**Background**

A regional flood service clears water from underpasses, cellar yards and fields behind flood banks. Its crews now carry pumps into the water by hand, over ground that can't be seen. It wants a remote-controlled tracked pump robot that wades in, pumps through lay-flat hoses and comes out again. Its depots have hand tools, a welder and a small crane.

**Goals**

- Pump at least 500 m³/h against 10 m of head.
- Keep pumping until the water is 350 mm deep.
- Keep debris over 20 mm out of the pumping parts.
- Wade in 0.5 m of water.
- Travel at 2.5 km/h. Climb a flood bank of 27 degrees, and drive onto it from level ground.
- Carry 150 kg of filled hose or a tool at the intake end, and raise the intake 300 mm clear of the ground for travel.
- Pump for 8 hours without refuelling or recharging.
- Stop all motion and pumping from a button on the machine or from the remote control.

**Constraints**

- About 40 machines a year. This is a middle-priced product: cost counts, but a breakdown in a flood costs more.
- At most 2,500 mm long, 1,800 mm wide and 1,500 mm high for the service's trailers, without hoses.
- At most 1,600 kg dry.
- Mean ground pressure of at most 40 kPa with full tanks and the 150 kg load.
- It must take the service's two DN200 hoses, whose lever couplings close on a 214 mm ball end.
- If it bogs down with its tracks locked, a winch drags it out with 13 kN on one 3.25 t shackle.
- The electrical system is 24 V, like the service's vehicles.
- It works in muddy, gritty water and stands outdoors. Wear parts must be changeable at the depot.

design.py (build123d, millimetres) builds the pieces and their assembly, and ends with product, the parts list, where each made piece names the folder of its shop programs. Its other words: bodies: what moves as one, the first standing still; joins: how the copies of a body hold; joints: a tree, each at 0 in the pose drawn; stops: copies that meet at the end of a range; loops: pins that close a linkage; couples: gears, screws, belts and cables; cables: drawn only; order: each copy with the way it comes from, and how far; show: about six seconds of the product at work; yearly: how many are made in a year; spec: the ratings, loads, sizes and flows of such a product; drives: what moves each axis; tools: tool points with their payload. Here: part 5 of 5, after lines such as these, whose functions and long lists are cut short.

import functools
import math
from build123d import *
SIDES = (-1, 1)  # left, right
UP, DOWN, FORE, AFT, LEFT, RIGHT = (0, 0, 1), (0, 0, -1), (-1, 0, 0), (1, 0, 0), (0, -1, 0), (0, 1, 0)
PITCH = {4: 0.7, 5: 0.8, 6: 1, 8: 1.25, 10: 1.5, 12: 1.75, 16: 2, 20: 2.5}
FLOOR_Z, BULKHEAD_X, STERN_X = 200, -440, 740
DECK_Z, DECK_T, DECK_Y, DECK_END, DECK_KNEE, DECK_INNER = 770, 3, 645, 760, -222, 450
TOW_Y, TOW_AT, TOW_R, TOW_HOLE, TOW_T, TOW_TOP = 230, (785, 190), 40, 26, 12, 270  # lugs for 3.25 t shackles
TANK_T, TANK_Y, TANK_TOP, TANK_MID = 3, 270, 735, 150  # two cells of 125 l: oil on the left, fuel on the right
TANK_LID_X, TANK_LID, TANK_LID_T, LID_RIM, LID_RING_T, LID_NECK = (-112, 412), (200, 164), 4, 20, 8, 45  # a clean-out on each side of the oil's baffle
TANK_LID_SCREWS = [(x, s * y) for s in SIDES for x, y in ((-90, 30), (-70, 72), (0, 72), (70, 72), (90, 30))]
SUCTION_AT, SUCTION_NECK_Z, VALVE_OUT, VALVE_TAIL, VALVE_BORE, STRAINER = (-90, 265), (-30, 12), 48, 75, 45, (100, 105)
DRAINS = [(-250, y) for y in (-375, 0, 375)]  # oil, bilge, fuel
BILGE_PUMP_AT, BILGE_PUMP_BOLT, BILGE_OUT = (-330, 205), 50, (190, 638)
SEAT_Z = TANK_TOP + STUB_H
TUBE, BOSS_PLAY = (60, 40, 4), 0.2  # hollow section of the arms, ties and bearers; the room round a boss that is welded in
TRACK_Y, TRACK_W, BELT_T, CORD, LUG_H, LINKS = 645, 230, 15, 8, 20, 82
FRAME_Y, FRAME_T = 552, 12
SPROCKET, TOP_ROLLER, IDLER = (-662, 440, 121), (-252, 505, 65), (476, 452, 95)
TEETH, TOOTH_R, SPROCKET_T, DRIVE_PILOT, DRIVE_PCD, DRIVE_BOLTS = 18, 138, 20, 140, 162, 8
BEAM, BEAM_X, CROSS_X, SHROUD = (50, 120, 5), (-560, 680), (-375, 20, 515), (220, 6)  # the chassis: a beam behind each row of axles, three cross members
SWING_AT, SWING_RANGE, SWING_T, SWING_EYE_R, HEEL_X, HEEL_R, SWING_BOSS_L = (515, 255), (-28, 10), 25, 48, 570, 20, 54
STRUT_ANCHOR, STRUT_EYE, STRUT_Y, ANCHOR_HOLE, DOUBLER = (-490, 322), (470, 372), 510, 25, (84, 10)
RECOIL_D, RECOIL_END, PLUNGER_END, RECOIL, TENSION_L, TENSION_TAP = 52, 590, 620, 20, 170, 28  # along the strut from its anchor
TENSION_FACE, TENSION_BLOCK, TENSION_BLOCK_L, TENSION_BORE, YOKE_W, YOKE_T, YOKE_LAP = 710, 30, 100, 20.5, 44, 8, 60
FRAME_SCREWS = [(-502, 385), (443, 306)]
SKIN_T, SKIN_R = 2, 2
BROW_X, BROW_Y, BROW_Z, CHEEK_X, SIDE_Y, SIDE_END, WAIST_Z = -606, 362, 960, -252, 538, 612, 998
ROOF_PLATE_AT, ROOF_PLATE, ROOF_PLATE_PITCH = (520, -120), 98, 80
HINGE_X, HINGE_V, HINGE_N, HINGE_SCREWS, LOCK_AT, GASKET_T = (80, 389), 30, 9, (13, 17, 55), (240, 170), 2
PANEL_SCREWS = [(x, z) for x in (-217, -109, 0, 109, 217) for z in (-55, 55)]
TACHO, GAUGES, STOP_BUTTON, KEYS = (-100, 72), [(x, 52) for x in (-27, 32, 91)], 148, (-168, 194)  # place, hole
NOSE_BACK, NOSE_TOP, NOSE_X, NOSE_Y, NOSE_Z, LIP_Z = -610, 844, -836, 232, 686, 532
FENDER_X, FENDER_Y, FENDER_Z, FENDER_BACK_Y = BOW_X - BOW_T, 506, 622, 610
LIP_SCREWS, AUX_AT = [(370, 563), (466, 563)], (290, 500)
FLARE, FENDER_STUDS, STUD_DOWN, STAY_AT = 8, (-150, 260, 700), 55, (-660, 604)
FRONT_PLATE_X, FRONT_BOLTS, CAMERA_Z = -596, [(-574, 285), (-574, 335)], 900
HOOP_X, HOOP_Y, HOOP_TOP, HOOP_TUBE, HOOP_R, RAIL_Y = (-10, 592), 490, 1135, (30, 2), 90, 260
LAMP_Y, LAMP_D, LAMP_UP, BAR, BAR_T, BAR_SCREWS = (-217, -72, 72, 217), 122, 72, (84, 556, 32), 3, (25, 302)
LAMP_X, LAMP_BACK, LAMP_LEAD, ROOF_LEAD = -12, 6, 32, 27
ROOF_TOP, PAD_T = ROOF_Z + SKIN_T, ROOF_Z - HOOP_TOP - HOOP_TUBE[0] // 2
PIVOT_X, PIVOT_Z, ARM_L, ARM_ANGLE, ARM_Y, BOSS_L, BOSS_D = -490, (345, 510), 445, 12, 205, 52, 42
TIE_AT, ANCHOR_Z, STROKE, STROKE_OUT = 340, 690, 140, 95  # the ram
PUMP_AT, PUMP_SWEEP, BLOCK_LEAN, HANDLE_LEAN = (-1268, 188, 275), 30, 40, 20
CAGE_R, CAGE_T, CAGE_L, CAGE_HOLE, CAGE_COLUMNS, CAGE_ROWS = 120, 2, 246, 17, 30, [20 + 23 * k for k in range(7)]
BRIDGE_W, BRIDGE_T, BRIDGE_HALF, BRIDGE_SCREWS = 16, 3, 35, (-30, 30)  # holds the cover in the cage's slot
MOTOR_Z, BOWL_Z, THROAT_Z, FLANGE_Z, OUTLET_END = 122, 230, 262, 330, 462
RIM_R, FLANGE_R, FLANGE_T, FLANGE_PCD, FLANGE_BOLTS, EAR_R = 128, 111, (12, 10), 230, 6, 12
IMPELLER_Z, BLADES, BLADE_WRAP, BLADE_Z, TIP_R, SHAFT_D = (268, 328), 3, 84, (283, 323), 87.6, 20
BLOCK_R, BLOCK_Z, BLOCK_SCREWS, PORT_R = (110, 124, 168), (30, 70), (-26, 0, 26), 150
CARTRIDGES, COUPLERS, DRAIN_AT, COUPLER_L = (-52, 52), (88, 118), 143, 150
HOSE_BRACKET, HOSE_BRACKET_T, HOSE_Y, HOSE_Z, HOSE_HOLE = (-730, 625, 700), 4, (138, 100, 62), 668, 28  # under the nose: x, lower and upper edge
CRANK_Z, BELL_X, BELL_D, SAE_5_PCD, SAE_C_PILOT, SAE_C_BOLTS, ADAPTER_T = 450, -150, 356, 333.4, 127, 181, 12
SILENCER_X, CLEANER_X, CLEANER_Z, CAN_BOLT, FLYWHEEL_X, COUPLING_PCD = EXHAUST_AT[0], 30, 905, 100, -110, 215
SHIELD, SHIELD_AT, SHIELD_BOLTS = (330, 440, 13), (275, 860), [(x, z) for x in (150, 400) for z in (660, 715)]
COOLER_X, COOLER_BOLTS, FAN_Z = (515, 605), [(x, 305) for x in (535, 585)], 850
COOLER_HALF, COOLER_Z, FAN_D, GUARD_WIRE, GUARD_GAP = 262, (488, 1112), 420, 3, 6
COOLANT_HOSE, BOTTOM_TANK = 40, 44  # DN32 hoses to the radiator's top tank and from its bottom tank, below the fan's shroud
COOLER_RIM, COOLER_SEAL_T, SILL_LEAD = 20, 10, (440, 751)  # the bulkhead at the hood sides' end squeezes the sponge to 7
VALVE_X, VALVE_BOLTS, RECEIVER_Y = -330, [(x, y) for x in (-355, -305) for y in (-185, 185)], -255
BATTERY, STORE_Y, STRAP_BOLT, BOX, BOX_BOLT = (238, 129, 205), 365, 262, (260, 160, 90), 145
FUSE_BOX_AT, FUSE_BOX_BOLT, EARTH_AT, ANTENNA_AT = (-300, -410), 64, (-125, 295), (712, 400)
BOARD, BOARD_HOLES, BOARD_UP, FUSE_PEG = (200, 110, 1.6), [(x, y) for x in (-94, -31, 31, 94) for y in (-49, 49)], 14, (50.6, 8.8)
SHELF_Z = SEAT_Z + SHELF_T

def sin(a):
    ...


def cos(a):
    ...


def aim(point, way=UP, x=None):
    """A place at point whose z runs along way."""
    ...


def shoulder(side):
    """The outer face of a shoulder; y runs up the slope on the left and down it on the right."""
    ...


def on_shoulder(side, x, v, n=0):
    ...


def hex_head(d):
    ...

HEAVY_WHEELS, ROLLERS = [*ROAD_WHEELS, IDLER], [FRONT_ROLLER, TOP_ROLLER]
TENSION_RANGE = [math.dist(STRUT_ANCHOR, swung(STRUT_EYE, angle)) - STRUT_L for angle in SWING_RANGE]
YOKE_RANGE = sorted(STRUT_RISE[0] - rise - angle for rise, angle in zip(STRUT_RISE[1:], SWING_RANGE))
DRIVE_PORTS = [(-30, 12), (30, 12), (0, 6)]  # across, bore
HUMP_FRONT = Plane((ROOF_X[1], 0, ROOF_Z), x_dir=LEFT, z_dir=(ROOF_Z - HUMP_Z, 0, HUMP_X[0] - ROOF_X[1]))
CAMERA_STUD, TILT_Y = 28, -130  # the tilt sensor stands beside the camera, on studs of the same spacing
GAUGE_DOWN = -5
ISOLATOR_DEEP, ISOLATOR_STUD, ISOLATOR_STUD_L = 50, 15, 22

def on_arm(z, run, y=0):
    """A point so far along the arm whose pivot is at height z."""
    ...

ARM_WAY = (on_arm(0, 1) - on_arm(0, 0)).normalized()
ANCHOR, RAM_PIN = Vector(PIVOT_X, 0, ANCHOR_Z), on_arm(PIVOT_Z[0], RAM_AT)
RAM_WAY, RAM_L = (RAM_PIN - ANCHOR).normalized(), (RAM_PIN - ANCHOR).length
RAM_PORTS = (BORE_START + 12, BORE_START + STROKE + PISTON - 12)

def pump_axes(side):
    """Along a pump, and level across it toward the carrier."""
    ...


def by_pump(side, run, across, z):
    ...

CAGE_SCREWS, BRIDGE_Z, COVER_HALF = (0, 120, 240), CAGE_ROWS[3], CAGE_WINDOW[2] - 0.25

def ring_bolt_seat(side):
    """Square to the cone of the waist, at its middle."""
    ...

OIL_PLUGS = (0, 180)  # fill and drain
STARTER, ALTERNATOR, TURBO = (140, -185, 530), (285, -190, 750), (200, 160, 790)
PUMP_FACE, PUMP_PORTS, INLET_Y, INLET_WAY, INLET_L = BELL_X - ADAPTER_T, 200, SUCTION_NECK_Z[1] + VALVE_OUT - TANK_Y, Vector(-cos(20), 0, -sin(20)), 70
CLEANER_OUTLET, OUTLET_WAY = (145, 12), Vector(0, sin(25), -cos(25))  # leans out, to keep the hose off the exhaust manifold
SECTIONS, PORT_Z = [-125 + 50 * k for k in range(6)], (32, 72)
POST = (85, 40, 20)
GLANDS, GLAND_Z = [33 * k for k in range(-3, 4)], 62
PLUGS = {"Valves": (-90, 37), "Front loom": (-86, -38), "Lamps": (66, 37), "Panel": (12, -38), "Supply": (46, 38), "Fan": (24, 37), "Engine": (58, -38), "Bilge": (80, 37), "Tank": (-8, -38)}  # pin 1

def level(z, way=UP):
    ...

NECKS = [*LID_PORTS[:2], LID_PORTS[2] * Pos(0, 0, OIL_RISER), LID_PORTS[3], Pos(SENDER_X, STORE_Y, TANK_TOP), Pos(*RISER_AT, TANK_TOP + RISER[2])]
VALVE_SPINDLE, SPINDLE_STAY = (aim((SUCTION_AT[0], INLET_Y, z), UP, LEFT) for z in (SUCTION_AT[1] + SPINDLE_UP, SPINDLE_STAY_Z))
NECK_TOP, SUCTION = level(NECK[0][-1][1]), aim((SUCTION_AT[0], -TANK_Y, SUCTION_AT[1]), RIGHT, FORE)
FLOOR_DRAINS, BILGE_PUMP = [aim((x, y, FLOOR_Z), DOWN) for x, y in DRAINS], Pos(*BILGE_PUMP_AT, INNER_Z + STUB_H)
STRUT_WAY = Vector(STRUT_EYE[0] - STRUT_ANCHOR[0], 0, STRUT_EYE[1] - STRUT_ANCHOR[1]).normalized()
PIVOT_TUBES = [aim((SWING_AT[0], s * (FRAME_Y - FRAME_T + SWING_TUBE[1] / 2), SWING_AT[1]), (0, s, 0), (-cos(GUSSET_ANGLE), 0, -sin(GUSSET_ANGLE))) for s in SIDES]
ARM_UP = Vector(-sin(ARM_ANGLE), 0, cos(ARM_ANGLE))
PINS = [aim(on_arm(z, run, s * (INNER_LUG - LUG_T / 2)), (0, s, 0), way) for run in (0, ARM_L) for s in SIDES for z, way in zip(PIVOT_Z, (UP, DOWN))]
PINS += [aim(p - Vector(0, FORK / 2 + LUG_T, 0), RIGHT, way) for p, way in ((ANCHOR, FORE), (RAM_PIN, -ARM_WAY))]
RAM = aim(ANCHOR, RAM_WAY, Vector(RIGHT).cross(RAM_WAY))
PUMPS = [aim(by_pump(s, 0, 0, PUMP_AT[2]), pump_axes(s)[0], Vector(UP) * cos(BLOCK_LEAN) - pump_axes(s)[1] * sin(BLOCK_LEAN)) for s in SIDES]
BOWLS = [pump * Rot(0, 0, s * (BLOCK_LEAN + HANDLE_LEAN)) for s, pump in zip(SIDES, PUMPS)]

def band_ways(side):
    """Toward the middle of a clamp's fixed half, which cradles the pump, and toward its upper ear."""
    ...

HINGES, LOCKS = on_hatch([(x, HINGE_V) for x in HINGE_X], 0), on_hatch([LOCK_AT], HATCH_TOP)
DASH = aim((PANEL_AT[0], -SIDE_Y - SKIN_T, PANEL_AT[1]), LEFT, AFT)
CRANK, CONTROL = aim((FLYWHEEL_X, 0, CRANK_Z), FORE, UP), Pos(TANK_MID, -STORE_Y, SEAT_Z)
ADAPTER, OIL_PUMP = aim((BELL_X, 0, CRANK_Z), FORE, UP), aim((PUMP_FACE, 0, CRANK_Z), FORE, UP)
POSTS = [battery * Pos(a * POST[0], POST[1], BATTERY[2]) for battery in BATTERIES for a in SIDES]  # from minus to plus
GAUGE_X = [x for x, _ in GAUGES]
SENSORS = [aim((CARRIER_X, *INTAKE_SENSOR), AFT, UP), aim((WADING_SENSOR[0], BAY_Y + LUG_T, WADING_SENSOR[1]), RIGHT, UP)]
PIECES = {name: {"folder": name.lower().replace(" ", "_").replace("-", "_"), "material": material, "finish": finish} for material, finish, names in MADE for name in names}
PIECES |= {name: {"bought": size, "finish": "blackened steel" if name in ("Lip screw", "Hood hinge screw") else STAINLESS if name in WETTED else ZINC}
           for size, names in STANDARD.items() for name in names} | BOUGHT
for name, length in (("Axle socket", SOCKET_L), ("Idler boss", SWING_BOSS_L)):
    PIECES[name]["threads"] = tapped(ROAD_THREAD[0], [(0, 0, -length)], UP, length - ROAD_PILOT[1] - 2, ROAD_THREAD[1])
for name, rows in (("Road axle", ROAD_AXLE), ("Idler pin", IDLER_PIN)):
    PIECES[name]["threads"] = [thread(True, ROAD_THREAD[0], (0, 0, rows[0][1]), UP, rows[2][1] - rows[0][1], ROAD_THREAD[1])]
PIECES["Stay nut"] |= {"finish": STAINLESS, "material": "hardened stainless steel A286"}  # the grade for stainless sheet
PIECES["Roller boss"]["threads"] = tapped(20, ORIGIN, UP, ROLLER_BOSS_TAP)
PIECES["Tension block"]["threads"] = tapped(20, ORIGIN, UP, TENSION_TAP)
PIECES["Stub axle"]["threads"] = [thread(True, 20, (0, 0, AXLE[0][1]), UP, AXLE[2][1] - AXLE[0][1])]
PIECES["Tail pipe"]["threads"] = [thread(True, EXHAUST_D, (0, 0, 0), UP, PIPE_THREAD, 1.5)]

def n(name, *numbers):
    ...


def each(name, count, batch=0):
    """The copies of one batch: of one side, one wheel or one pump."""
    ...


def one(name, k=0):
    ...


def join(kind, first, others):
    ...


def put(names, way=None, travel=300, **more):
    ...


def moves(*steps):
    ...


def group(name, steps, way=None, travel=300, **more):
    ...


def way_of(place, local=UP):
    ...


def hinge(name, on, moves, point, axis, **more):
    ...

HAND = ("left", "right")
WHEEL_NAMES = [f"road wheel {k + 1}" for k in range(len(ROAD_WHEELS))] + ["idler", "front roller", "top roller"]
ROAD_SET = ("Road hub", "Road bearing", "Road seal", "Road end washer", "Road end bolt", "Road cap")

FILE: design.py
ROLLER_SET = ("Wheel hub", "Wheel bearing", "Wheel seal", "End washer", "End bolt", "Hub cap")
bodies, joins, joints, couples, drives, stops, loops = {"frame": ["Hull floor-1"]}, [], [], [], [], [], []
hull, gear, pumps, fit_out, hood, trim = [put("Hull floor-1"), put(each("Cross member", len(CROSS_X)), DOWN, 100)], [], [], [], [], []
TANK_BOSSES = n("Weld boss", *range(1, 5), *range(9, 13)), n("Weld boss", *range(5, 9), *range(13, 16))
SHIELD_BOSSES, BILGE_BOSSES = n("Weld boss", *range(16, 20)), n("Weld boss", 20, 21)

for k, (s, hand) in enumerate(zip(SIDES, HAND)):
    out, side, wall, frame, beam = Vector(0, s, 0), one(f"{hand.title()} hull side"), one(("Oil tank wall", "Fuel tank wall")[k]), one("Track frame", k), one("Track beam", k)
    on_tank = (each("Tank lid ring", 2), ["Tank neck-5", "Filler pipe-1"])[k] + TANK_BOSSES[k]
    joins += join("weld", "Hull floor-1", [side, wall, one("Baffle", k), one("Bay cheek", k), one("Pivot lug", k), one("Ram lug", k), one("Tow lug", k)])
    joins += join("weld", side, [wall, one("Baffle", k), one(f"{hand.title()} bow plate"), *each("Gusset", 2, k), one("Tension lug", k)])
    joins += join("weld", one("Bay cheek", k), [one(f"{hand.title()} bow plate"), "Hose bracket-1"])
    joins += join("weld", wall, on_tank + ["Air floor-1", "Cooler sill-1", *each("Bulkhead bearer", 2)]) + join("press", side, [one("Stay nut", k)])
    spacers, (*sockets, idler_socket) = [one("Drive shroud", k), *each("Roller boss", len(ROLLERS), k)], each("Axle socket", len(HEAVY_WHEELS), k)
    joins += join("weld", frame, [beam, *spacers, *each("Stand-off", 8, k)]) + join("weld", side, spacers) + join("weld", beam, sockets + each("Cross member", len(CROSS_X)))
    tube, gusset = one("Pivot tube", k), one("Pivot gusset", k)
    joins += join("weld", frame, [tube, gusset]) + [[tube, gusset, "weld"], [one("Cross member", len(CROSS_X) - 1), one("Tow lug", k), "weld"]]
    hull += [*group(f"{hand} hull side", [put(side), put(one("Stay nut", k), -out, 20), put(each("Gusset", 2, k), DOWN, 80), put(one("Tension lug", k), out, 20)], out),
             put(one("Baffle", k), UP, 600), put(wall, UP, 600), put(on_tank, UP),
             put([one("Pivot lug", k), one("Ram lug", k)], FORE, 400), put(one("Bay cheek", k), FORE, 400), put(one(f"{hand.title()} bow plate"), FORE)]
    hull += group(f"{hand} track frame", [put(beam), put(sockets, out, 80), put(frame, out, 80), put([tube, *each("Stand-off", 8, k)], out), put(gusset, out), put(spacers, -out)], out)

    # Tensioner: a spanner on the nut that is jammed against the plunger turns the screw, which pushes the yoke aft; the lock nut keeps the setting. The arm's swing takes
    # 23 mm of track up, or gives 67 mm of slack, which lifts the guide lugs over the sprocket's teeth. The springs' preload is above the 11.7 kN that the drive's peak asks of the strut,
    # and their stroke gives a stone 24 mm of track
    arm, yoke, lock, recoil, tensioner = (f"{hand} {name}" for name in ("idler arm", "yoke", "lock nut", "recoil", "tensioner"))
    p = lambda name: one(name, k)
    axles, nuts, track, sprocket = each("Road axle", len(HEAVY_WHEELS), k), [p("Tension nut"), p("Tension lock nut")], p("Track"), f"{hand} sprocket"
    pivot, eye, anchor = ((x, s * STRUT_Y, z) for x, z in (SWING_AT, STRUT_EYE, STRUT_ANCHOR))
    bodies |= {arm: [*map(p, ("Idler arm", "Idler boss", "Idler pin", "Yoke pin")), idler_socket, axles[-1]], yoke: [p("Tension block"), *each("Yoke", 2, k)],
               tensioner: [p("Tension screw"), p("Recoil plunger"), nuts[0]], lock: nuts[1:], recoil: [p("Recoil case")]}
    joins += join("weld", p("Idler arm"), [idler_socket, p("Idler boss")]) + join("weld", p("Tension block"), each("Yoke", 2, k))
    bushes, dust_rings = each("Idler bush", 2, k), each("Dust ring", 2, k)
    joins += join("press", tube, bushes) + [[p("Idler arm"), p("Yoke pin"), "press"]]
    unlocked, clamped, along = {lock: 360 * (TENSION_FACE - PLUNGER_END - 2 * hex_head(20)[2]) / PITCH[20]}, [nuts[1], p("Tension block")], {"type": "screw", "at": list(eye), "axis": list(-STRUT_WAY), "pitch": PITCH[20]}
    joints += [hinge(arm, "frame", arm, pivot, RIGHT, range=list(SWING_RANGE), after=unlocked), hinge(yoke, arm, yoke, eye, RIGHT, range=YOKE_RANGE, after=unlocked),
               {"name": tensioner, "on": yoke, "moves": tensioner, **along, "range": [360 * end / PITCH[20] for end in TENSION_RANGE], "after": unlocked, "holds_by": clamped},
               {"name": lock, "on": tensioner, "moves": lock, **along, "range": [0, unlocked[lock]], "holds_by": clamped},
               {"name": recoil, "type": "turn-slide", "on": tensioner, "moves": recoil, "at": list(anchor), "axis": list(STRUT_WAY), "range": {"slide": [0, RECOIL]}, "after": unlocked,
                "holds_by": [p("Recoil case"), p("Recoil plunger")]}]
    loops.append({"between": [recoil, "frame"], "at": list(anchor), "axis": list(RIGHT)})
    stops += [{"joint": arm, "at": end, "between": pair} for end, pair in zip(SWING_RANGE, ([idler_socket, frame], [p("Idler arm"), beam]))]
    stops += [{"joint": f"{recoil}.slide", "at": end, "between": [p("Recoil case"), p("Recoil plunger")]} for end in (0, RECOIL)]
    from_behind = moves(-out * 42, (400, 0, 0))
    gear += [put(bushes[0], path=from_behind), put(bushes[1], out, 100), put(dust_rings[0], path=from_behind), put(dust_rings[1], out, 100),
             put(p("Grease nipple"), way_of(PIVOT_TUBES[k], FORE), 30)]
    gear += group(arm, [
        put(p("Idler arm")), put([idler_socket, p("Idler boss")], out, 80),
        *group(yoke, [put(p("Tension block")), put(one("Yoke", 2 * k), LEFT, 40), put(one("Yoke", 2 * k + 1), RIGHT, 40)], -STRUT_WAY, 80), put(p("Yoke pin"), out, 60),
        *group(tensioner, [put([p("Recoil case"), p("Recoil plunger")]), put(p("Tension screw"), STRUT_WAY, 40), put(nuts[0], STRUT_WAY, 150), put(nuts[1], STRUT_WAY, 100)], -STRUT_WAY, 60)],
        AFT, 1400)
    pin, flag, screw = (one(name, len(PINS) + k) for name in ("Pivot pin", "Pin flag", "Flag screw"))
    joins.append([pin, flag, "weld"])
    gear += [put(p("Idler pin"), out), *group(f"{pin} with its flag", [put(pin), put(flag, out, 30)], out, 85), put(screw, out, 30)]
    gear += [put(axles + each("Stub axle", len(ROLLERS), k) + each("Frame screw", len(FRAME_SCREWS), k), out)]

    # The track runs with the sprocket and takes the wheels along
    bodies[sprocket] = [one("Travel hub", k), one("Sprocket", k)] + each("Sprocket screw", DRIVE_BOLTS, k)
    joints.append(hinge(f"{hand} track", "frame", sprocket, (SPROCKET[0], s * TRACK_Y, SPROCKET[1]), LEFT))
    drives.append({"joint": f"{hand} track", "by": [one("Travel motor", k), one("Travel hub", k)], "rated": 1050, "peak": 1300, "speed": 372, "brake": True})
    gear += [put([one("Travel motor", k), one("Travel hub", k)], out, 400), put(each("Drive screw", DRIVE_BOLTS, k), path=[[0, -s * 170, 0], [0, 0, 500]])]
    for i, (name, (x, z, _)) in enumerate(zip(WHEEL_NAMES, HEAVY_WHEELS + ROLLERS)):
        wheel, heavy = f"{hand} {name}", i < len(HEAVY_WHEELS)
        w, names = (len(HEAVY_WHEELS) * k + i, ROAD_SET) if heavy else (len(ROLLERS) * k + i - len(HEAVY_WHEELS), ROLLER_SET)
        rims, webs = (each(f"Road wheel {part}", 2, 4 * k + i) if i < 4 else each(f"{name.capitalize()} {part}", 2, k) for part in ("rim", "web"))
        (hub, _, seal, washer, bolt, cap), inner, outer = (one(piece, w) for piece in names), each(f"{names[1]} inner", 2, w), each(f"{names[1]} outer", 2, w)
        plug = [one("Hub plug", w)] * heavy
        bodies[wheel] = [hub, *rims, *webs, *outer, seal, cap, *plug]
        if name == "idler":
            bodies[arm] += [*inner, washer, bolt]
        joins += join("weld", hub, webs) + [[a, b, "weld"] for a, b in zip(webs, rims)] + join("press", hub, outer + [seal, cap])
        joints.append(hinge(wheel, arm if name == "idler" else "frame", wheel, (x, s * TRACK_Y, z), LEFT))
        couples.append({"follows": wheel, "drive": f"{hand} track", "between": [rims[k], one("Sprocket", k)], "belt": track})
        gear += group(wheel, [put(hub), put(webs[0], -out, 80), put(webs[1], out, 80), put(rims[0], -out, 80), put(rims[1], out, 80),
                              put([inner[0], outer[0]], -out, 60), put([inner[1], outer[1]], out, 60), put(seal, -out, 40)], out)
        gear += [put(piece, out, 80) for piece in (washer, bolt, cap)] + [put(plug, path=moves((0, 0, 12), out * 80))] * heavy
    # With the idler swung forward the endless track is hung on the sprocket and levered over the wheels one by one
    gear += [put(one("Sprocket", k), out), put(each("Sprocket screw", DRIVE_BOLTS, k), out), put(track, in_place="wound"), put(one("Skirt", k), out),
             put(each("Skirt screw", 8, k), out, 60), put([one("Auxiliary coupler", k), one("Lashing eye", 2 + k)], FORE, 100), put(one("Eye washer", 2 + k), AFT, 40),
             put([one("Bulkhead nut", k), one("Eye nut", 2 + k)], AFT, 40)]

gear += [put("Water sensor-2", RIGHT, 30), put("Sensor nut-2", LEFT, 20)]
joins += join("weld", "Oil tank wall-1", ["Suction neck-1", "Spindle stay-1"]) + [["Air floor-1", "Cooler sill-1", "weld"]]
joins += join("weld", "Hull floor-1", [*each("Bearer", 2), *each("Bulkhead bearer", 2), *each("Cross member", len(CROSS_X)), *each("Bilge boss", len(DRAINS)), *BILGE_BOSSES, "Air floor-1"])
joins += join("weld", "Fuel tank wall-1", ["Battery tray-1", *SHIELD_BOSSES]) + [["Filler pipe-1", "Tank neck-6", "weld"]]
joins += [[one("Bearer", k // 2), one("Mount boss", k), "weld"] for k in range(4)]
hull += [put("Tank neck-6", UP, 60), put(["Suction neck-1", "Spindle stay-1"], RIGHT, 60), put(each("Bilge boss", len(DRAINS)), DOWN, 60), put(SHIELD_BOSSES, LEFT, 60),
         put(each("Tow lug", 2), AFT), put("Cooler sill-1", UP, 600), put("Bulkhead bearer-2", UP, 600),
         put([*each("Bearer", 2), "Bulkhead bearer-1", "Air floor-1", "Hose bracket-1"], UP, 600), put(BILGE_BOSSES, UP, 100), put(each("Mount boss", 4) + ["Battery tray-1"], UP, 600)]

arm_steps, pins = [], lambda *ks: [one(name, k) for k in ks for name in ("Pivot pin", "Pin flag", "Flag screw")]
for k, name in enumerate(("lower arms", "upper arms")):
    arms, bosses, bushes, lugs = each("Lift arm", 2, k), each("Arm boss", 4, k), each("Bush", 4, k), n("Ram lug", 3, 4) * (k == 0)
    bodies[name] = [*arms, one("Arm tie", k), *bosses, *bushes, *lugs]
    joins += join("weld", one("Arm tie", k), arms + lugs) + [[arms[i // 2], boss, "weld"] for i, boss in enumerate(bosses)] + [[a, b, "press"] for a, b in zip(bosses, bushes)]
    joints.append(hinge(name, "frame", name, on_arm(PIVOT_Z[k], 0), RIGHT, range=[-18, 25]))
    arm_steps += group(name, [put(one("Arm tie", k)), *[put(lugs, -ARM_WAY, 150)] * (k == 0), put(arms[0], LEFT), put(arms[1], RIGHT), put(bosses[:2], LEFT, 80), put(bosses[2:], RIGHT, 80),
                         put(bushes[:2], LEFT, 80), put(bushes[2:], RIGHT, 80)], FORE, 500)
bodies["lower arms"] += pins(9)
joins += [[one("Pivot pin", k), one("Pin flag", k), "weld"] for k in range(len(PINS))]


def pinned(*ks):
    steps = [step for k in ks for step in group(f"pin {k + 1}", [put(one("Pivot pin", k)), put(one("Pin flag", k), -way_of(PINS[k]), 30)], -way_of(PINS[k]), 85)]
    return steps + [put(one("Flag screw", k), -way_of(PINS[k]), 30) for k in ks]


carrier = [put("Carrier prow-1"), put(each("Tool nut", 4), AFT, 60), put("Carrier back-1", AFT), put("Carrier top-1", UP), put(n("Pivot lug", 3, 4, 5, 6), AFT)]
pumps += [put("Water sensor-1", AFT, 30), put("Sensor nut-1", FORE, 14), put(each("Tool bolt", 4), FORE, 60)]
bodies["carrier"] = ["Carrier prow-1", "Carrier back-1", "Carrier top-1", *n("Pivot lug", 3, 4, 5, 6), *pins(4, 5, 6, 7), "Water sensor-1", "Sensor nut-1", *each("Tool nut", 4), *each("Tool bolt", 4)]
bodies["barrel"], bodies["rod"] = ["Cylinder barrel-1"], ["Cylinder rod-1"]
joins += join("weld", "Carrier prow-1", ["Carrier back-1", "Carrier top-1", *each("Tool nut", 4)]) + join("weld", "Carrier back-1", ["Carrier top-1", *n("Pivot lug", 3, 4, 5, 6)])
joints += [hinge("carrier", "lower arms", "carrier", on_arm(PIVOT_Z[0], ARM_L), RIGHT, range=[-25, 18]), hinge("barrel", "frame", "barrel", ANCHOR, RIGHT, range=[-10, 15]),
           {"name": "lift", "type": "slide", "on": "barrel", "moves": "rod", "at": list(RAM_PIN), "axis": list(-RAM_WAY), "range": [STROKE_OUT - STROKE, STROKE_OUT]}]
stops += [{"joint": "lift", "at": end, "between": ["Cylinder rod-1", "Cylinder barrel-1"]} for end in (STROKE_OUT - STROKE, STROKE_OUT)]
drives.append({"joint": "lift", "by": ["Cylinder barrel-1", "Cylinder rod-1"], "rated": 21000, "peak": 25000, "speed": 36, "brake": True})
loops += [{"between": ["upper arms", "carrier"], "at": list(on_arm(PIVOT_Z[1], ARM_L)), "axis": list(RIGHT)}, {"between": ["rod", "lower arms"], "at": list(RAM_PIN), "axis": list(RIGHT)}]

for k, (s, hand) in enumerate(zip(SIDES, HAND)):
    along, over = pump_axes(s)
    p = lambda name: one(name, k)
    fixed, loose = [one(name, 2 * k) for name in ("Cage band", "Neck band")], [one(name, 2 * k + 1) for name in ("Cage band", "Neck band")]
    saddles, valve, top = [p("Cage saddle"), p("Neck saddle")], one(f"{hand.title()} motor valve"), way_of(PUMPS[k], AFT)
    liners, cradle = [[one(name, 2 * k + i) for name in ("Cage liner", "Neck liner")] for i in (0, 1)], band_ways(s)[0]
    inner, outer = each("Pump bearing inner", 2, k), each("Pump bearing outer", 2, k)
    ports = each("Cartridge valve", 2, k) + each("Hose coupler", 2, k) + [p("Drain coupler")]
    bodies["carrier"] += [*map(p, ("Pump bowl", "Pump handle", "Ring bolt", "Wear ring", "Diffuser", "Bearing housing", "Circlip", "Face seal cup", "Face seal seat",
                                   "Motor O-ring", "Pump motor", "Cage", "Cage end", "Cage cover", "Cage bridge")), *fixed, *loose, *liners[0], *liners[1], *saddles, valve, *outer, *ports]
    bodies["carrier"] += [copy for name, count in (("Band bolt", 4), ("Band nut", 4), ("Flange screw", FLANGE_BOLTS), ("Housing screw", 6), ("Motor screw", 2),
                                                   ("Cage screw", 3), ("Bridge screw", 2), ("Bridge nut", 2), ("Oil plug", 2), ("Motor valve screw", 3)) for copy in each(name, count, k)]
    bodies[f"{hand} impeller"] = [*map(p, ("Pump shaft", "Face seal head", "Sleeve key", "Impeller key", "Coupling sleeve", "Sleeve screw", "Impeller", "Impeller washer", "Impeller nut",
                                           "Shaft nut", "Pump motor shaft")), *inner]
    joins += join("weld", "Carrier prow-1", saddles) + [[a, b, "weld"] for a, b in zip(saddles, fixed)] + [[a, b, "glue"] for a, b in zip(fixed + loose, liners[0] + liners[1])]
    joins += [[p("Pump bowl"), p("Pump handle"), "weld"], [p("Cage"), p("Cage end"), "weld"], [p("Cage cover"), p("Cage bridge"), "weld"], [p("Pump bowl"), p("Wear ring"), "press"]]
    joins += join("weld", p("Cage"), each("Bridge nut", 2, k)) + join("press", p("Pump shaft"), inner) + [[p("Bearing housing"), p("Face seal cup"), "press"], [p("Bearing housing"), p("Circlip"), "snap"]]
    joints.append(hinge(f"{hand} impeller", "carrier", f"{hand} impeller", by_pump(s, IMPELLER_Z[0], 0, PUMP_AT[2]), along))
    drives.append({"joint": f"{hand} impeller", "by": [p("Pump motor"), p("Pump motor shaft")], "rated": 52, "peak": 58, "speed": 16800})
    carrier += [put(saddles, -over)]
    for i, band in enumerate(fixed):
        nuts = each("Band nut", 2, 2 * k + i)
        joins += join("weld", band, nuts)
        carrier += group(f"{band} with nuts", [put(band), put(nuts, cradle, 140)], -cradle)
    carrier += [put(liners[0], -cradle)]
    pumps += group(f"{hand} pump", [
        put(p("Pump bowl")), put(p("Pump handle"), way_of(BOWLS[k], AFT), 80), put(p("Wear ring"), along, 80),
        *group(f"{hand} cartridge", [
            put(p("Bearing housing")),
            *group(f"{hand} shaft", [put(p("Pump shaft")), put([inner[1], outer[1]], -along, 80), put([inner[0], outer[0]], -along, 60), put(p("Shaft nut"), -along, 60),
                                     put(p("Sleeve key"), top, 20), put(p("Coupling sleeve"), -along, 60), put(p("Sleeve screw"), -top, 20)], -along, 240),
            put(p("Circlip"), -along, 100), put([p("Face seal cup"), p("Face seal seat"), p("Face seal head")], along, 120)], -along, 150),
        put(each("Housing screw", 6, k), along, 100), put(p("Impeller key"), top, 20), put(p("Impeller"), along, 100), put(p("Impeller washer"), along, 40),
        put(p("Impeller nut"), along, 40), put(p("Diffuser"), along, 60), put(each("Flange screw", FLANGE_BOLTS, k), along, 150),
        put(p("Motor O-ring"), -along, 60), put([p("Pump motor"), p("Pump motor shaft")], -along, 60), put(each("Motor screw", 2, k), -along, 120),
        *[put(plug, way_of(PUMPS[k], (cos(a), sin(a), 0)), 20) for plug, a in zip(each("Oil plug", 2, k), OIL_PLUGS)],
        *group(f"{hand} valve", [put(valve), put(ports[:2], along, 30)], top, 60), put(each("Motor valve screw", 3, k), top, 80),
        *group(f"{hand} cage", [put(p("Cage")), put(each("Bridge nut", 2, k), -top, 20), put(p("Cage end"), -along, 20)], -along, 250),
        *group(f"{hand} cover", [put(p("Cage cover")), put(p("Cage bridge"), top, 20)], path=moves(top * 11, along * 200)),
        *[put(screw, way_of(PUMPS[k], (cos(a), sin(a), 0)), 10) for screw, a in zip(each("Cage screw", 3, k) + each("Bridge screw", 2, k), CAGE_SCREWS + BRIDGE_SCREWS)],
        put(p("Ring bolt"), way_of(BOWLS[k] * ring_bolt_seat(s)), 30)], -cradle, 300)
    for band, liner in zip(loose, liners[1]):
        pumps += group(f"lined {band}", [put(band), put(liner, cradle, 140)], -cradle, 200)
    pumps += [put(each("Band bolt", 4, k), -cradle, 150)]
    pumps += [put(coupler, path=moves(along * 20, (0, 0, 300))) for coupler in ports[2:]]
lift = [*arm_steps[:2], *pinned(0, 2), put(["Cylinder barrel-1", "Cylinder rod-1"], path=moves((-75, 0, 90), RAM_WAY * -700)), *pinned(8, 9), *arm_steps[2:], *pinned(1, 3),
        *group("carrier", carrier, FORE), *pinned(4, 5, 6, 7)]

bodies["crank"] = ["Flywheel-1", "Flywheel coupling-1", "Oil pump shaft-1", *each("Coupling screw", 4)]
bodies["fan"], TERMINALS = ["Fan-1"], each("Battery terminal", 3) + ["Battery fuse-1"]
joins += [[one("Battery", k // 2), terminal, "clamp"] for k, terminal in enumerate(TERMINALS)] + [["Battery strap-1", "Strap liner-1", "glue"]]
joints += [hinge("crank", "frame", "crank", CRANK.position, FORE), hinge("fan", "frame", "fan", (COOLER_X[0], 0, FAN_Z), FORE)]
drives.append({"joint": "fan", "by": ["Cooler-1", "Fan-1"], "rated": 1.5, "peak": 1.8, "speed": 19200})
bodies["suction valve"] = ["Suction valve ball-1", "Valve spindle-1", "Valve lever-1", "Spindle pin-1"]
joints.append(hinge("suction valve", "frame", "suction valve", VALVE_SPINDLE.position, DOWN, range=[0, 90], holds_by=["Suction valve-1", "Suction valve ball-1"]))
joins += [["Valve spindle-1", "Valve lever-1", "weld"], ["Valve spindle-1", "Spindle pin-1", "press"], ["Cooler-1", "Cooler seal-1", "glue"]]
fit_out += [put("Suction strainer-1", path=[[0, -20.5, 0], [TANK_LID_X[0] - SUCTION_AT[0], 0, 0], [0, 0, 600]])]
joins += join("weld", "Tank lid-1", each("Tank neck", 2)) + join("weld", "Tank lid-2", ["Oil filler pipe-1", "Tank neck-4"]) + [["Oil filler pipe-1", "Tank neck-3", "weld"]]
for k, riser in enumerate(([], [put("Oil filler pipe-1", UP, 60)])):
    lid, necks = one("Tank lid", k), each("Tank neck", 2, k)
    fit_out += [put(one("Tank lid gasket", k), UP), *group(f"{lid} with necks", [put(lid), *riser, put(necks, UP, 60)], UP), put(each("Tank lid screw", len(TANK_LID_SCREWS), k), UP, 60)]
fit_out += [put("Oil sensor-1", UP, 600), put(["Suction valve-1", "Suction valve ball-1"], path=[[0, 120, 0], [0, 0, 700]]), put("Spindle grommet-1", UP, 20),
            *group("spindle", [put("Valve spindle-1"), put("Valve lever-1", UP, 20)], UP, 500), put("Spindle pin-1", path=[[0, 50, 0], [0, 0, 700]]),
            put(each("Hose grommet", 6), AFT, 20), put("Sill grommet-1", FORE, 20), put(each("Drain plug", len(DRAINS)), DOWN, 60), put(each("Engine mount", 4), UP, 600),
            put("Bilge pump-1", UP, 600), put(each("Bilge pump screw", 2), UP, 120), put("Bilge outlet-1", FORE, 50), put("Bulkhead nut-3", AFT, 50),
            put("Heat shield-1", LEFT, 100), put(each("Shield bolt", len(SHIELD_BOLTS)), LEFT, 40),
            *group("power pack", [put(["Engine-1", "Flywheel-1"]), put("Flywheel coupling-1", FORE, 80), put(each("Coupling screw", 4), FORE, 80), put("Pump adapter-1", FORE, 60),
                                  put(each("Adapter screw", 8), FORE, 60), put(["Oil pump-1", "Oil pump shaft-1"], FORE, 80), put(each("Oil pump bolt", 2), FORE, 44),
                                  put("Exhaust gasket-1", UP, 100), put(["Air cleaner-1", "Silencer-1"], UP, 150), put(each("Bracket bolt", 8), UP, 18),
                                  put(each("Exhaust bolt", 2), UP, 22)], path=[[15, 0, 0], [0, 0, 600]]),
            *[put(one("Engine bolt", k), path=[[0, 0, 30], aside, [0, 0, 900]]) for k, aside in enumerate(([0, -50, 0], [0, 50, 0], [130, 0, 0], [130, 0, 0]))],
            *group("cooler", [put(["Cooler-1", "Fan-1"]), put("Cooler seal-1", AFT, 30)], UP, 700), put("Valve shelf-1", UP), put(each("Seat bolt", 8), UP, 60),
            put(["Valve bank-1", "Receiver-1"], UP), put(each("Valve bank screw", 4) + each("Receiver screw", 2), UP, 200),
            put(["Leak oil inlet-1", "Dipstick cap-1", "Return filter-1", "Fuel sender-1", "Filler cap-1"], UP, 600),
            put("Battery-1", UP), put("Battery-2", UP), *group("lined strap", [put("Battery strap-1"), put("Strap liner-1", DOWN)], UP), put(each("Strap bolt", 2), UP, 260),
            put(TERMINALS, UP, 40), put(["Fuse box-1", "Earth lug-1"], UP), put([*each("Fuse box screw", 2), "Earth bolt-1"], UP, 120),
            *group("controller", [put("Control box-1"), put("Driver board-1", UP, 100), put(each("Board screw", len(BOARD_HOLES)), UP, 100), put("Control box lid-1", UP, 40),
                                  put(each("Lid screw", 4), UP, 40)], UP), put(each("Control box screw", 2), UP, 120)]

# Deck and skin; the panels are TIG welded at their corners and ground flush, the louvres are spot welded
decks, hood_sides, fenders = ([one(f"{hand.title()} {name}") for hand in HAND] for name in ("deck", "hood side", "corner fender"))
joins += [[a, b, "weld"] for a in each("Hoop", 2) for b in decks + each("Rail", 2)] + join("weld", "Hoop-1", each("Roof pad", 2))
joins += join("weld", "Nose-1", fenders) + join("weld", "Hood roof-1", [*hood_sides, "Hood tail-1", *each("Roof louvre", 2)]) + join("weld", "Lamp bar-1", each("Lamp bar foot", 2))
joins += join("press", "Hood roof-1", each("Roof plate nut", 4)) + join("press", hood_sides[0], each("Panel nut", len(PANEL_SCREWS))) + join("press", "Front plate-1", each("Camera stud", 2) + each("Tilt stud", 2))
joins += join("weld", "Cooler bulkhead-1", ["Hood roof-1", "Hood tail-1", *hood_sides])
hood += [put("Hood roof-1"), put("Roof louvre-1", -HUMP_FRONT.z_dir, 60), put("Roof louvre-2", -HUMP_FRONT.z_dir, 60), put("Hood tail-1", AFT), put("Cooler bulkhead-1", DOWN, 400)]
fit_out += [*group("deck", [put("Hoop-1"), put(each("Rail", 2), AFT), put("Hoop-2", AFT), put(each("Roof pad", 2), UP, 40), put(decks[0], DOWN), put(decks[1], DOWN),
                             put(each("Hood nut", 6), DOWN, 20), put("Antenna-1", UP, 40), put("Antenna nut-1", DOWN, 20)], UP, 600),
            put(each("Deck screw", 12) + each("Lashing eye", 2), UP, 60),
            *[put(below, path=[[0, 0, -110], [0, s * 400, 0]]) for k, s in enumerate(SIDES) for below in (one("Eye washer", k), each("Deck nut", 6, k) + [one("Eye nut", k)])],
            *group("front", [put("Front plate-1"), put(each("Camera stud", 2) + each("Tilt stud", 2), FORE, 30), put(["Camera-1", "Tilt sensor-1"], AFT, 60), put(each("Camera nut", 2) + each("Tilt nut", 2), AFT, 60)], UP),
            put(each("Front plate bolt", 4), UP, 40), put(each("Front plate nut", 4), DOWN, 30),
            *group("nose", [put("Nose-1"), put(fenders[0], LEFT), put(fenders[1], RIGHT)], (-1, 0, 1)), put(each("Lip screw", 4), FORE, 40)]
for k, (s, hand) in enumerate(zip(SIDES, HAND)):
    out, slope, strip, hatch = Vector(0, s, 0), shoulder(s).z_dir, one(f"{hand.title()} side fender"), f"{hand} hatch"
    flared = Vector(0, s * cos(FLARE), sin(FLARE))
    joins += join("weld", hood_sides[k], [one("Hood cheek", k), "Hood tail-1", *each("Side louvre", 3, k)]) + join("press", decks[k], each("Hood nut", 3, k))
    joins += join("press", hood_sides[k], each("Hood hinge nut", 4, k))
    joins += join("press", strip, each("Fender stud", 3, k)) + [[one("Hatch", k), one("Hatch gasket", k), "glue"]]
    hood += [*group(f"{hand} hood side", [put(hood_sides[k]), put(each("Side louvre", 3, k), -out, 60), put(each("Hood hinge nut", 4, k), -slope, 20)], out), put(one("Hood cheek", k), Vector(-1, 2 * s, 0))]
    fit_out += [*group(f"{hand} fender", [put(strip), put(each("Fender stud", 3, k), flared, 30)], flared), put(each("Fender nut", 3, k), -flared, 30),
                put(one("Stay bolt", k), path=[[0, s * 16, 0], [0, 0, 4], [0, s * 400, 0]])]
    leaves = [copy for pair in zip(each("Hinge fixed leaf", 2, k), each("Hinge moving leaf", 2, k)) for copy in pair]
    bodies[hatch] = [*(one(name, k) for name in ("Hatch", "Hatch gasket", "Lock housing", "Lock nut")), *leaves[1::2], *each("Hatch hinge screw", 4, k)]
    bodies[f"{hand} lock"] = [one(name, k) for name in ("Lock spindle", "Lock cam", "Cam screw")]
    joints += [hinge(hatch, "frame", hatch, on_shoulder(s, HINGE_X[0], HINGE_V, HINGE_N), (-s, 0, 0), range=[0, 170], after={f"{hand} lock": 90}, holds_by="hand"),
               hinge(f"{hand} lock", hatch, f"{hand} lock", LOCKS[k].position, slope, range=[0, 90], holds_by=[one("Lock housing", k), one("Lock spindle", k)])]
    trim += [*group(hatch, [put(one("Hatch", k)), put(one("Hatch gasket", k), -slope, 30), put(leaves[:2], slope, 30), put(leaves[2:], slope, 30),
                            put(each("Hatch hinge screw", 4, k), -slope, 20), put([one("Lock housing", k), one("Lock spindle", k)], slope, 40), put(one("Lock nut", k), -slope, 30),
                            put(one("Lock cam", k), -slope, 20), put(one("Cam screw", k), -slope, 20)],
                    turn={"at": list(on_shoulder(s, 0, LOCK_AT[1] + 18, -SKIN_T)), "axis": [s, 0, 0], "angle": 2}, path=moves(shoulder(s).y_dir * s * 13, slope * 60)),
             put(each("Hood hinge screw", 4, k), slope, 30)]
hood += [put("Roof grommet-1", UP, 20), put(each("Roof plate nut", 4), DOWN, 20), put(each("Panel nut", len(PANEL_SCREWS)), RIGHT, 20)]
fit_out += [*group("hood", hood, UP, 600), put(each("Hood bolt", 6), UP, 400), *trim,
            *group("tail pipe", [put("Tail pipe-1"), put("Tail pipe nut-1", DOWN, 60)], UP, 150),
            put("Roof plate-1", UP, 40), put(each("Roof plate screw", 4), UP, 40),
            *group("panel", [put("Instrument panel-1"), put(["Tachometer-1", "Tachometer dial-1"], LEFT, 70), *[put([one("Gauge", k), one("Gauge dial", k)], LEFT, 70) for k in range(3)],
                             put(["Stop button-1", "Start switch-1"], LEFT, 70), put(["Isolator-1", "Tachometer ring-1", *each("Gauge ring", 3), *each("Switch nut", 2)], RIGHT, 70),
                             put("Switch nut-3", LEFT, 50)], LEFT, 100),
            put(each("Panel screw", len(PANEL_SCREWS)), LEFT, 40),
            *group("lamps", [put("Lamp bar-1"), put(each("Lamp grommet", 4), UP, 20), put("Lamp bar foot-1", LEFT, 60), put("Lamp bar foot-2", RIGHT, 60), *[put([one("Lamp", k), one("Lamp lens", k)], UP, 60) for k in range(4)],
                             put(each("Lamp bolt", 4), DOWN, 40)], UP, 60), put(each("Lamp bar screw", 4), UP, 60)]

# Oil: the engine turns a 71 cc load-sensing pump (100 l/min at 1500 rpm), which draws through a strainer, a ball valve and a DN50 hose and feeds the valve bank's six sections:
#   left track (220 bar), left pump (250), auxiliary couplers (155), lift (185), right pump, right track.
#   The return runs through the cooler and the filter into the left tank, aft of its baffle; the suction lies ahead of it.
#   The tank is filled to 100 l, which leaves 25 l for warming and for ramps of 30 degrees. Both its cells are cleaned through their lids after welding.
#   Leak oil from the pump and, by the bank's drain gallery, from the motors enters by a neck of its own, unfiltered.
#   The track brakes are spring-applied and are freed by their motors' own pressure; the controller ramps each stop over a second.
# Water, by the blades' angles: at 2800 rpm each impeller lifts 300 m3/h by 10 m, for 47 N m and 47 l/min of oil at 200 bar; the engine then gives 42 kW.
#   Its thrust of 2.4 kN gives the 7305 B (C 26 kN) a life of over 20,000 hours.
# Air: in at the nose, the vents and the louvres, through the cooler into a room of its own behind the bulkhead, and out at the tail. Pumping asks 43 kW of the cooler.
# Supply rails; each returns by its own core to the board, and from J1 to the battery's minus post, to which engine and hull are strapped:
#   24 V 400 A  while cranking: two 12 V 45 Ah batteries in series, through the 450 A fuse and the isolator, all leads 50 mm2: starter, fuse box. The 55 A alternator is on the isolator's battery stud
#   24 V 25 A   behind the fuse box's 40 A fuse and its relay: fan, with a return to the engine
#   24 V 14 A   behind the fuse box's 30 A fuse, to J1 (gland 5) and the 20 A fuse F1
#   24 V 0.4 A  behind the 3 A fuse F2: receiver, camera, tilt sensor, gauges, regulator
#   24 V 6 A    behind the 7.5 A fuse F3 and the relay K1, whose coil runs through the key's run contact, the stop button, the receiver's stop contact and the controller's Q32: valve coils
#   24 V 1.3 A  behind K1 and the 3 A fuse F4: fuel solenoid, starter relay, fan relay
#   24 V 4.5 A  behind the 7.5 A fuse F5: lamps
#   24 V 2 A    behind the 5 A fuse F6: bilge pump
#   5 V 0.3 A   regulator U1: controller, converter, CAN transceiver, sensor inputs
# Loads and inputs; every coil is switched on its plus side and returns to minus, so that a wire chafed to the hull blows a fuse and moves nothing:
#   12 valve coils, 0.8 A each, six at a time   Q1 to Q24, J2, valve loom (gland 1)
#   receiver (CAN, stop contact), camera        U3 behind the TVS array D20, J3, front loom (gland 2); each has a coaxial lead to the antenna
#   tilt sensor (CAN)                           U3, J3, front loom (gland 2), from its branch at the receiver
#   2 water sensors                             U4, J3, front loom (gland 2)
#   4 lamps, 4.5 A                              Q25, J4, roof cable (gland 4)
#   stop button, key switch, 4 gauges           K1's coil and a controller input, J5, panel loom (gland 3); the fuel sender goes to its gauge
#   the fan relay's coil                        K1 and Q26, J6, fan cable (gland 7, with a two-hole seal)
#   starter relay, fuel solenoid, senders       K1 with Q28 and Q30, U4, J7, engine loom (gland 6)
#   bilge pump and its alarm                    U4, J8, bilge cable (gland 7)
#   oil level and temperature                   U4, J9, tank cable (gland 2, with a two-hole seal)
# The controller radios engine speed, oil pressure, coolant and oil heat, oil level, bilge and wading alarms. It shuts the fuel off on low oil pressure, low hydraulic oil or overheating,
# and runs the impellers only while the carrier's sensor is under water. Downhill, or without the tilt sensor's signal, it caps the tracks' speed. It counts the live valve outputs and drops K1 if there is one too many,
# and turns every transistor off if K1's contact stays shut after its coil has dropped.
# Hoses are clipped every 400 mm and wear a spiral guard where they cross a plate's edge; the clips, guards and looms' plugs are left out
def cable(d, leaves, arrives, *points, riding=(), finish="black rubber"):
    """From the first point to the last, with the ways it leaves and arrives; riding names the bodies that carry the last points."""
    points, on = [Vector(p) for p in points], ["frame"] * (len(points) - len(riding)) + list(riding)
    chords = [(b - a).normalized() for a, b in zip(points, points[1:])]
    ways = [Vector(leaves), *[a + b for a, b in zip(chords, chords[1:])], Vector(arrives)]
    return {"d": d, "finish": finish, "through": [[body, [round(v, 1) for v in p], [round(v, 3) for v in way.normalized()]] for body, p, way in zip(on, points, ways)]}


def work_port(section, k):
    return VALVE_X - 72, SECTIONS[section], SHELF_Z + PORT_Z[k]


def from_gland(k, plug, d, arrives, *points, beside=0):
    start, (x, y) = (CONTROL * Pos(PLUGS[plug][0] + 4, PLUGS[plug][1], BOARD_UP + BOARD[2] + 12)).position, (TANK_MID + GLANDS[k] + beside, BOX[1] / 2 - STORE_Y)
    lead = cable(d, UP, arrives, start, *[(x, y + run, SEAT_Z + GLAND_Z) for run in (-4, 18, 32)], *points)
    lead["through"][1][2] = list(RIGHT)
    return lead


def behind_dash(x, deep):
    return (DASH * Pos(x, GAUGE_DOWN, SKIN_T - deep)).position


RED, MAIN_LEAD = "red rubber", 13  # 50 mm2
HOSE_LOOPS = [  # from under the nose's lip to each pump: supply, return, case drain. They ride on the carrier, in arches that are long enough for its lowest place
    [[(-985, 264, 644), (-1004, 435, 632), (-1097, 468, 597)], [(-1003, 212, 666), (-1013, 329, 651), (-1060, 445, 540)], [(-967, 125, 658), (-1018, 298, 622), (-1050, 415, 550)]],
    [[(-1016, 244, 674), (-1043, 328, 662), (-1091, 463, 560)], [(-1020, 196, 718), (-1055, 288, 670), (-1072, 436, 543)], [(-1020, 135, 740), (-1040, 240, 675), (-1054, 397, 569)]]]
BAY_HOSES = [[(-510, 95, 775), (-602, 139, 681)], [(-531, 27, 804), (-621, 90, 679)], [(-553, 147, 844), (-642, 77, 683)]]
TRACK_HOSES = [[(-490, 135, 770), (-545, 185, 690), (-560, 275, 655), (-610, 400, 620)], [(-505, 145, 810), (-600, 185, 710), (-622, 275, 660), (-672, 400, 620)],
               [(-490, 170, 780), (-575, 195, 690), (-590, 275, 668), (-642, 400, 630)]]
RAM_HOSES = [[(-515, 40, 770), (-531, 136, 687), (-540, 122, 632)], [(-520, 55, 835), (-588, 157, 673), (-583, 140, 605)]]
STUDS, (LEAK, OIL_SENSOR, _, FILTER, SENDER, _) = [(post * Pos(0, 0, POST[2] + 6)).position for post in POSTS], [(neck * NECK_TOP).position for neck in NECKS]
SIDE_PORT, TOP_PORT = Vector(0, 0, 25), Vector(0, 0, 67)
BATTERY_STUD, LOAD_STUD = (behind_dash(KEYS[0], SKIN_T + ISOLATOR_DEEP + ISOLATOR_STUD_L) + Vector(0, 0, s * ISOLATOR_STUD) for s in (1, -1))
INLET, FUSES, EARTH, LOOM_Z = OIL_PUMP * aim((0, INLET_Y, PUMP_PORTS), INLET_WAY), Vector(*FUSE_BOX_AT, SEAT_Z + 55), Vector(*EARTH_AT, SEAT_Z + 4), SHELF_Z + 180
cables = [
    cable(64, FORE, -way_of(INLET), (SUCTION * Pos(VALVE_TAIL, 0, SUCTION_NECK_Z[1] + VALVE_OUT)).position, (INLET * level(INLET_L)).position),
    cable(10, AFT, DOWN, (VALVE_X + 45, 90, SHELF_Z + 30), (-185, 80, 760), (-200, 40, 660), (-270, 0, CRANK_Z + 125)),
    cable(16, LEFT, LEFT, (PUMP_FACE - 130, -85, CRANK_Z), (-256, -174, 514), (-179, -225, 696), (-167, -246, 761), LEAK + SIDE_PORT + (0, 40, 0)),
    cable(14, LEFT, AFT, (VALVE_X + 20, -172, SHELF_Z + 75), (-290, -270, 845), (-262, -348, 820), LEAK + SIDE_PORT - (40, 0, 0)),
    cable(8, LEFT, AFT, (SENDER.X, STORE_Y - 40, 815), (-168, 220, 840), (-125, 50, 850), (-40, 0, 850)),
    cable(28, RIGHT, FORE, (PUMP_FACE - PUMP_PORTS, 94, CRANK_Z), (-329, 195, 498), (-175, 204, 603), (-131, 165, 707), (-165, 152, 777), (VALVE_X + 67, 160, SHELF_Z + 50)),
    cable(28, AFT, AFT, (VALVE_X + 67, -160, SHELF_Z + 50), (-125, -155, 860), (35, -260, 920), (182, -311, 927), (398, -284, 982), (COOLER_X[0], -248, 1000)),
    cable(28, LEFT, DOWN, (535, -COOLER_HALF, 1040), (513, -342, 1002), FILTER + TOP_PORT),
    cable(12, UP, DOWN, SENDER + TOP_PORT, (-150, 330, 895), (-90, 230, 860), (-63, 200, 693), (40, 170, 662), (90, 165, 600)),
    cable(44, OUTLET_WAY, AFT, (CLEANER_X, CLEANER_OUTLET[0], CLEANER_Z + CLEANER_OUTLET[1]), (78, 187, 826), Vector(TURBO) + (0, 42, 5)),
    cable(COOLANT_HOSE, (0, 2, 1), LEFT, (365, 105, 790), (392, 216, 926), (438, 164, 1086), (510, ROOF_PLATE_AT[1] + 70, 1136)),
    cable(COOLANT_HOSE, AFT, AFT, *[(x, -100, COOLER_Z[0] + BOTTOM_TANK / 2) for x in (400, COOLER_X[0])]),
    cable(25, UP, FORE, (BILGE_PUMP * Pos(0, 42, 64)).position, (-313, 255, 422), (-299, 225, 583), (BULKHEAD_X + 40, *BILGE_OUT)),
    cable(MAIN_LEAD, AFT, AFT, STUDS[1] + Vector(16, 0, -10), STUDS[2] + Vector(-16, 0, -10)),
    cable(MAIN_LEAD, UP, AFT, STUDS[0], (-90, 335, 1050), (-140, 275, 915), (-135, 141, 795), (-109, 76, 702), (-60, 60, 680)),
    cable(MAIN_LEAD, FORE, DOWN, STUDS[0] + Vector(-16, 0, -10), (-123, 380, 938), (-120, 322, 855), EARTH + Vector(0, 9, 0)),
    cable(MAIN_LEAD, LEFT, AFT, EARTH + Vector(0, -11, -2), (-157, 199, 723), (-127, 124, 661), (-60, 100, 650)),
    cable(MAIN_LEAD, UP, LEFT, STUDS[3] + Vector(40, 0, 0), (311, 404, 1044), (-12, 344, 1022), (-106, 194, 1006), (-123, -209, 1019), (67, -345, 963), (156, -405, 939), BATTERY_STUD, finish=RED),
    cable(MAIN_LEAD, RIGHT, FORE, LOAD_STUD, (196, -359, 895), (197, -293, 866), (195, -234, 795), (185, -238, 680), (194, -216, 563), (STARTER[0], -205, STARTER[2]), finish=RED),
    cable(MAIN_LEAD, UP, FORE, (ALTERNATOR[0] + 115, ALTERNATOR[1], ALTERNATOR[2] + 62), (370, -228, 874), (292, -320, 885), (248, -451, 931), BATTERY_STUD + Vector(9, -6, 0), finish=RED),
    cable(MAIN_LEAD, FORE, DOWN, LOAD_STUD + Vector(-9, -6, 0), (60, -450, 900), (-200, -435, 880), FUSES + Vector(30, -10, 0), finish=RED),
    cable(9, UP, RIGHT, FUSES + Vector(30, 15, 0), (-200, -334, 865), (-32, -288, 882), (125, -223, 909), (380, -150, 900), (440, -100, 860), (COOLER_X[0] - 75, -55, FAN_Z), finish=RED),
    cable(9, RIGHT, DOWN, (COOLER_X[0] - 75, 55, FAN_Z), (413, 97, 867), (382, 99, 857), (370, 85, 820)),
    from_gland(0, "Valves", 11, RIGHT, (32, -172, 820), (-110, -240, 862), (-290, -225, LOOM_Z - 15), (VALVE_X, -160, LOOM_Z), (VALVE_X, 110, LOOM_Z)),
    from_gland(1, "Front loom", 8, FORE, (91, -151, 828), (-144, -206, 832), (VALVE_X + 50, RECEIVER_Y, SHELF_Z + 25), beside=2),
    from_gland(1, "Tank", 4, LEFT, (47, -193, 803), (-28, -279, 809), OIL_SENSOR + SIDE_PORT + (0, 40, 0), beside=-4),
    from_gland(3, "Lamps", 8, UP, (150, -187, 832), (155, -170, 1050), (103, -63, 1125), (28, -6, 1124), (HOOP_X[0] + ROOF_LEAD, 0, ROOF_TOP + 10)),
    from_gland(2, "Panel", 11, LEFT, (167, -106, 840), (151, -280, 905), (220, -413, 872), behind_dash(TACHO[0], 45)),
    from_gland(4, "Supply", 6, DOWN, (163, -206, 812), (141, -199, 868), (-208, -324, 834), FUSES, beside=-3),
    from_gland(4, "Supply", 6, DOWN, (164, -182, 829), (-40, -164, 901), (-92, 111, 949), (-62, 321, 1001), STUDS[0] + Vector(8, 0, 0), beside=3),
    from_gland(5, "Engine", 8, RIGHT, (223, -196, 793), (234, -183, 687), (235, -130, 660)),

    from_gland(6, "Fan", 6, DOWN, (236, -181, 833), (128, -279, 861), (-242, -351, 842), FUSES + Vector(-25, 10, 0), beside=3),
    from_gland(6, "Bilge", 6, DOWN, (215, -166, 806), (91, -204, 750), (-90, -149, 704), (-234, 44, 634), (-290, 170, 420), (BILGE_PUMP * level(88)).position, beside=-3),
    cable(5, FORE, FORE, (VALVE_X - 50, RECEIVER_Y, SHELF_Z + 25), (-430, -220, 850), (-470, -60, 895), (FRONT_PLATE_X + DECK_T + 52, 0, CAMERA_Z)),
    cable(5, FORE, FORE, (VALVE_X - 50, RECEIVER_Y - 12, SHELF_Z + 37), (-440, -262, 850), (-505, -165, 890), (FRONT_PLATE_X + DECK_T + 40, TILT_Y, CAMERA_Z)),
    cable(4, AFT, LEFT, (SENDER.X + 40, STORE_Y, 800), (-100, 330, 860), (-140, 180, 980), (-130, -182, 998), (22, -433, 987), (400, -455, 965), behind_dash(GAUGE_X[2], 45)),
]
for i, start in enumerate([(VALVE_X - 30, RECEIVER_Y, SHELF_Z + 57), (FRONT_PLATE_X + DECK_T + 45, 0, CAMERA_Z + 16)]):
    route = [(-245, -38, 1022), (-277, 371, 889), (-182, 443, 756), (-55, 457, 752), (300, 460, 746), (482, 460, 746), *[(SIDE_END + run, *SILL_LEAD) for run in (-25, 0, 25)],
             (668, 424, 747), (ANTENNA_AT[0] - 16, ANTENNA_AT[1] + 3, 741)]
    cables.append(cable(4, UP, UP, start, *[(x, y + 2.2 * SIDES[i], z) for x, y, z in route], (*ANTENNA_AT, DECK_Z - 12)))
cables += [cable(4, RIGHT, DOWN, (VALVE_X, y - 30, LOOM_Z), (VALVE_X + a * 12, y - 8, LOOM_Z + 2), (VALVE_X + a * 25, y, SHELF_Z + 160)) for y in SECTIONS for a in SIDES]
BACKS = [behind_dash(x, deep) for x, deep in [(x, 45) for x in (TACHO[0], *GAUGE_X)] + [(STOP_BUTTON, 42), (KEYS[1], 32)]]
cables += [cable(5, RIGHT, LEFT, a + Vector(5, 0, 0), (a + b) / 2 + Vector(0, 24, 0), b - Vector(5, 0, 0)) for a, b in zip(BACKS, BACKS[1:])]
for y in LAMP_Y:
    x, z, s = HOOP_X[0] + LAMP_X + LAMP_LEAD, ROOF_TOP + BAR[2], math.copysign(1, y)
    cables.append(cable(4, (0, s, 0.3), FORE, (HOOP_X[0] + ROOF_LEAD, 0, ROOF_TOP + 10), (x, y - s * 22, z - 24), (x, y - s * 3, z - 16), (x, y, z), (x, y, z + 14), (x + 2, y, z + 45), (x - LAMP_LEAD + LAMP_BACK, y, z + 62)))
for k, s in enumerate(SIDES):
    track, pump, across = (0, 5)[k], (1, 4)[k], lambda *points: [(x, s * y, z) for x, y, z in points]
    for i, (port, _) in enumerate(DRIVE_PORTS):
        start = work_port(track, i) if i < 2 else (VALVE_X - 45, s * 162, SHELF_Z + 30)
        cables.append(cable((20, 20, 12)[i], FORE, DOWN, start, *across(*TRACK_HOSES[i], (SPROCKET[0] - port, FRAME_Y - 108, SPROCKET[1] + 52))))
    for i, y in enumerate((*COUPLERS, DRAIN_AT)):
        start, x, hole = work_port(pump, i) if i < 2 else (VALVE_X - 45, s * 162, SHELF_Z + 70), HOSE_BRACKET[0], HOSE_Y[i]
        cables.append(cable((20, 20, 13)[i], FORE, -pump_axes(s)[0], start,
                            *across(*BAY_HOSES[i], *[(x + run, hole, HOSE_Z) for run in (30, 2, -30)], (NOSE_X, hole, 646), *HOSE_LOOPS[k][i]),
                            (PUMPS[k] * Pos(PORT_R, s * y, BLOCK_Z[1] + COUPLER_L)).position, riding=["carrier"] * 4))
    cables.append(cable(18, FORE, FORE, work_port(2, k), *across((-586, 95, 734), (-616, 177, 682), (-622, 268, 615), (-670, 310, 530), (FENDER_X + 30, *AUX_AT))))
    cables.append(cable(14, FORE, LEFT, work_port(3, k), *RAM_HOSES[k], (RAM * Pos(0, 62, RAM_PORTS[0] + 34 * k)).position))
INTAKE_LEAD, WADING_LEAD = ((sensor * level(55)).position for sensor in SENSORS)
cables += [cable(5, RIGHT, AFT, WADING_LEAD, (-520, 325, 615), (-544, 240, 645), (-500, 180, 725), (-410, 160, 875), (VALVE_X - 50, RECEIVER_Y + 12, SHELF_Z + 25)),
           cable(5, FORE, FORE, (VALVE_X - 50, RECEIVER_Y - 12, SHELF_Z + 25), (-450, -205, 760), (-465, -215, 640), (-495, -208, 555),
                 *[on_arm(PIVOT_Z[1], run, -ARM_Y) + ARM_UP * (TUBE[0] / 2 + rise) for run, rise in ((70, 4), (210, 5), (340, 15))],
                 (-890, -235, 525), (-880, -282, 460), INTAKE_LEAD, riding=["upper arms"] * 3 + ["carrier"] * 3)]

product = {
    "name": "Tracked amphibious drainage pump robot",
    "yearly": 40,
    "pieces": PIECES,
    "bodies": bodies,
    "joins": joins,
    "joints": joints,
    "stops": stops,
    "loops": loops,
    "couples": couples,
    "drives": drives,
    "cables": cables,
    "tools": [{"on": "Carrier prow-1", "at": [by_pump(1, OUTLET_END, 0, 0).X, 0, PUMP_AT[2]], "payload_kg": 150}],  # two filled hoses; a tool's centre lies ahead of the prow
    "order": hull + gear + lift + pumps + fit_out,
    "show": [{"move": {"lift": 80}, "seconds": 1.2},
             {"move": {"left track": 360, "right track": 360, "crank": 720, "fan": 720}, "seconds": 2, "steady": True},
             {"move": {"lift": -45}, "seconds": 1.4},
             {"move": {"left impeller": 1440, "right impeller": 1440, "crank": 2160, "fan": 2160}, "seconds": 2, "steady": True}],
    "spec": {"grams": 1400000,
             "volts": 24,
             "loads": [{"on": "Tow lug-1", "newtons": 13000, "way": list(AFT), "at": [TOW_AT[0] + TOW_HOLE / 2, -TOW_Y, TOW_AT[1]]}],
             "flows": [{"of": "water", "bar": 1, "in": list((bowl * Pos(78, 0, BOWL_Z + 4)).position), "out": list((bowl * Pos(55, 0, OUTLET_END - 4)).position), "bore": CAGE_HOLE}
                       for bowl in BOWLS]},
}
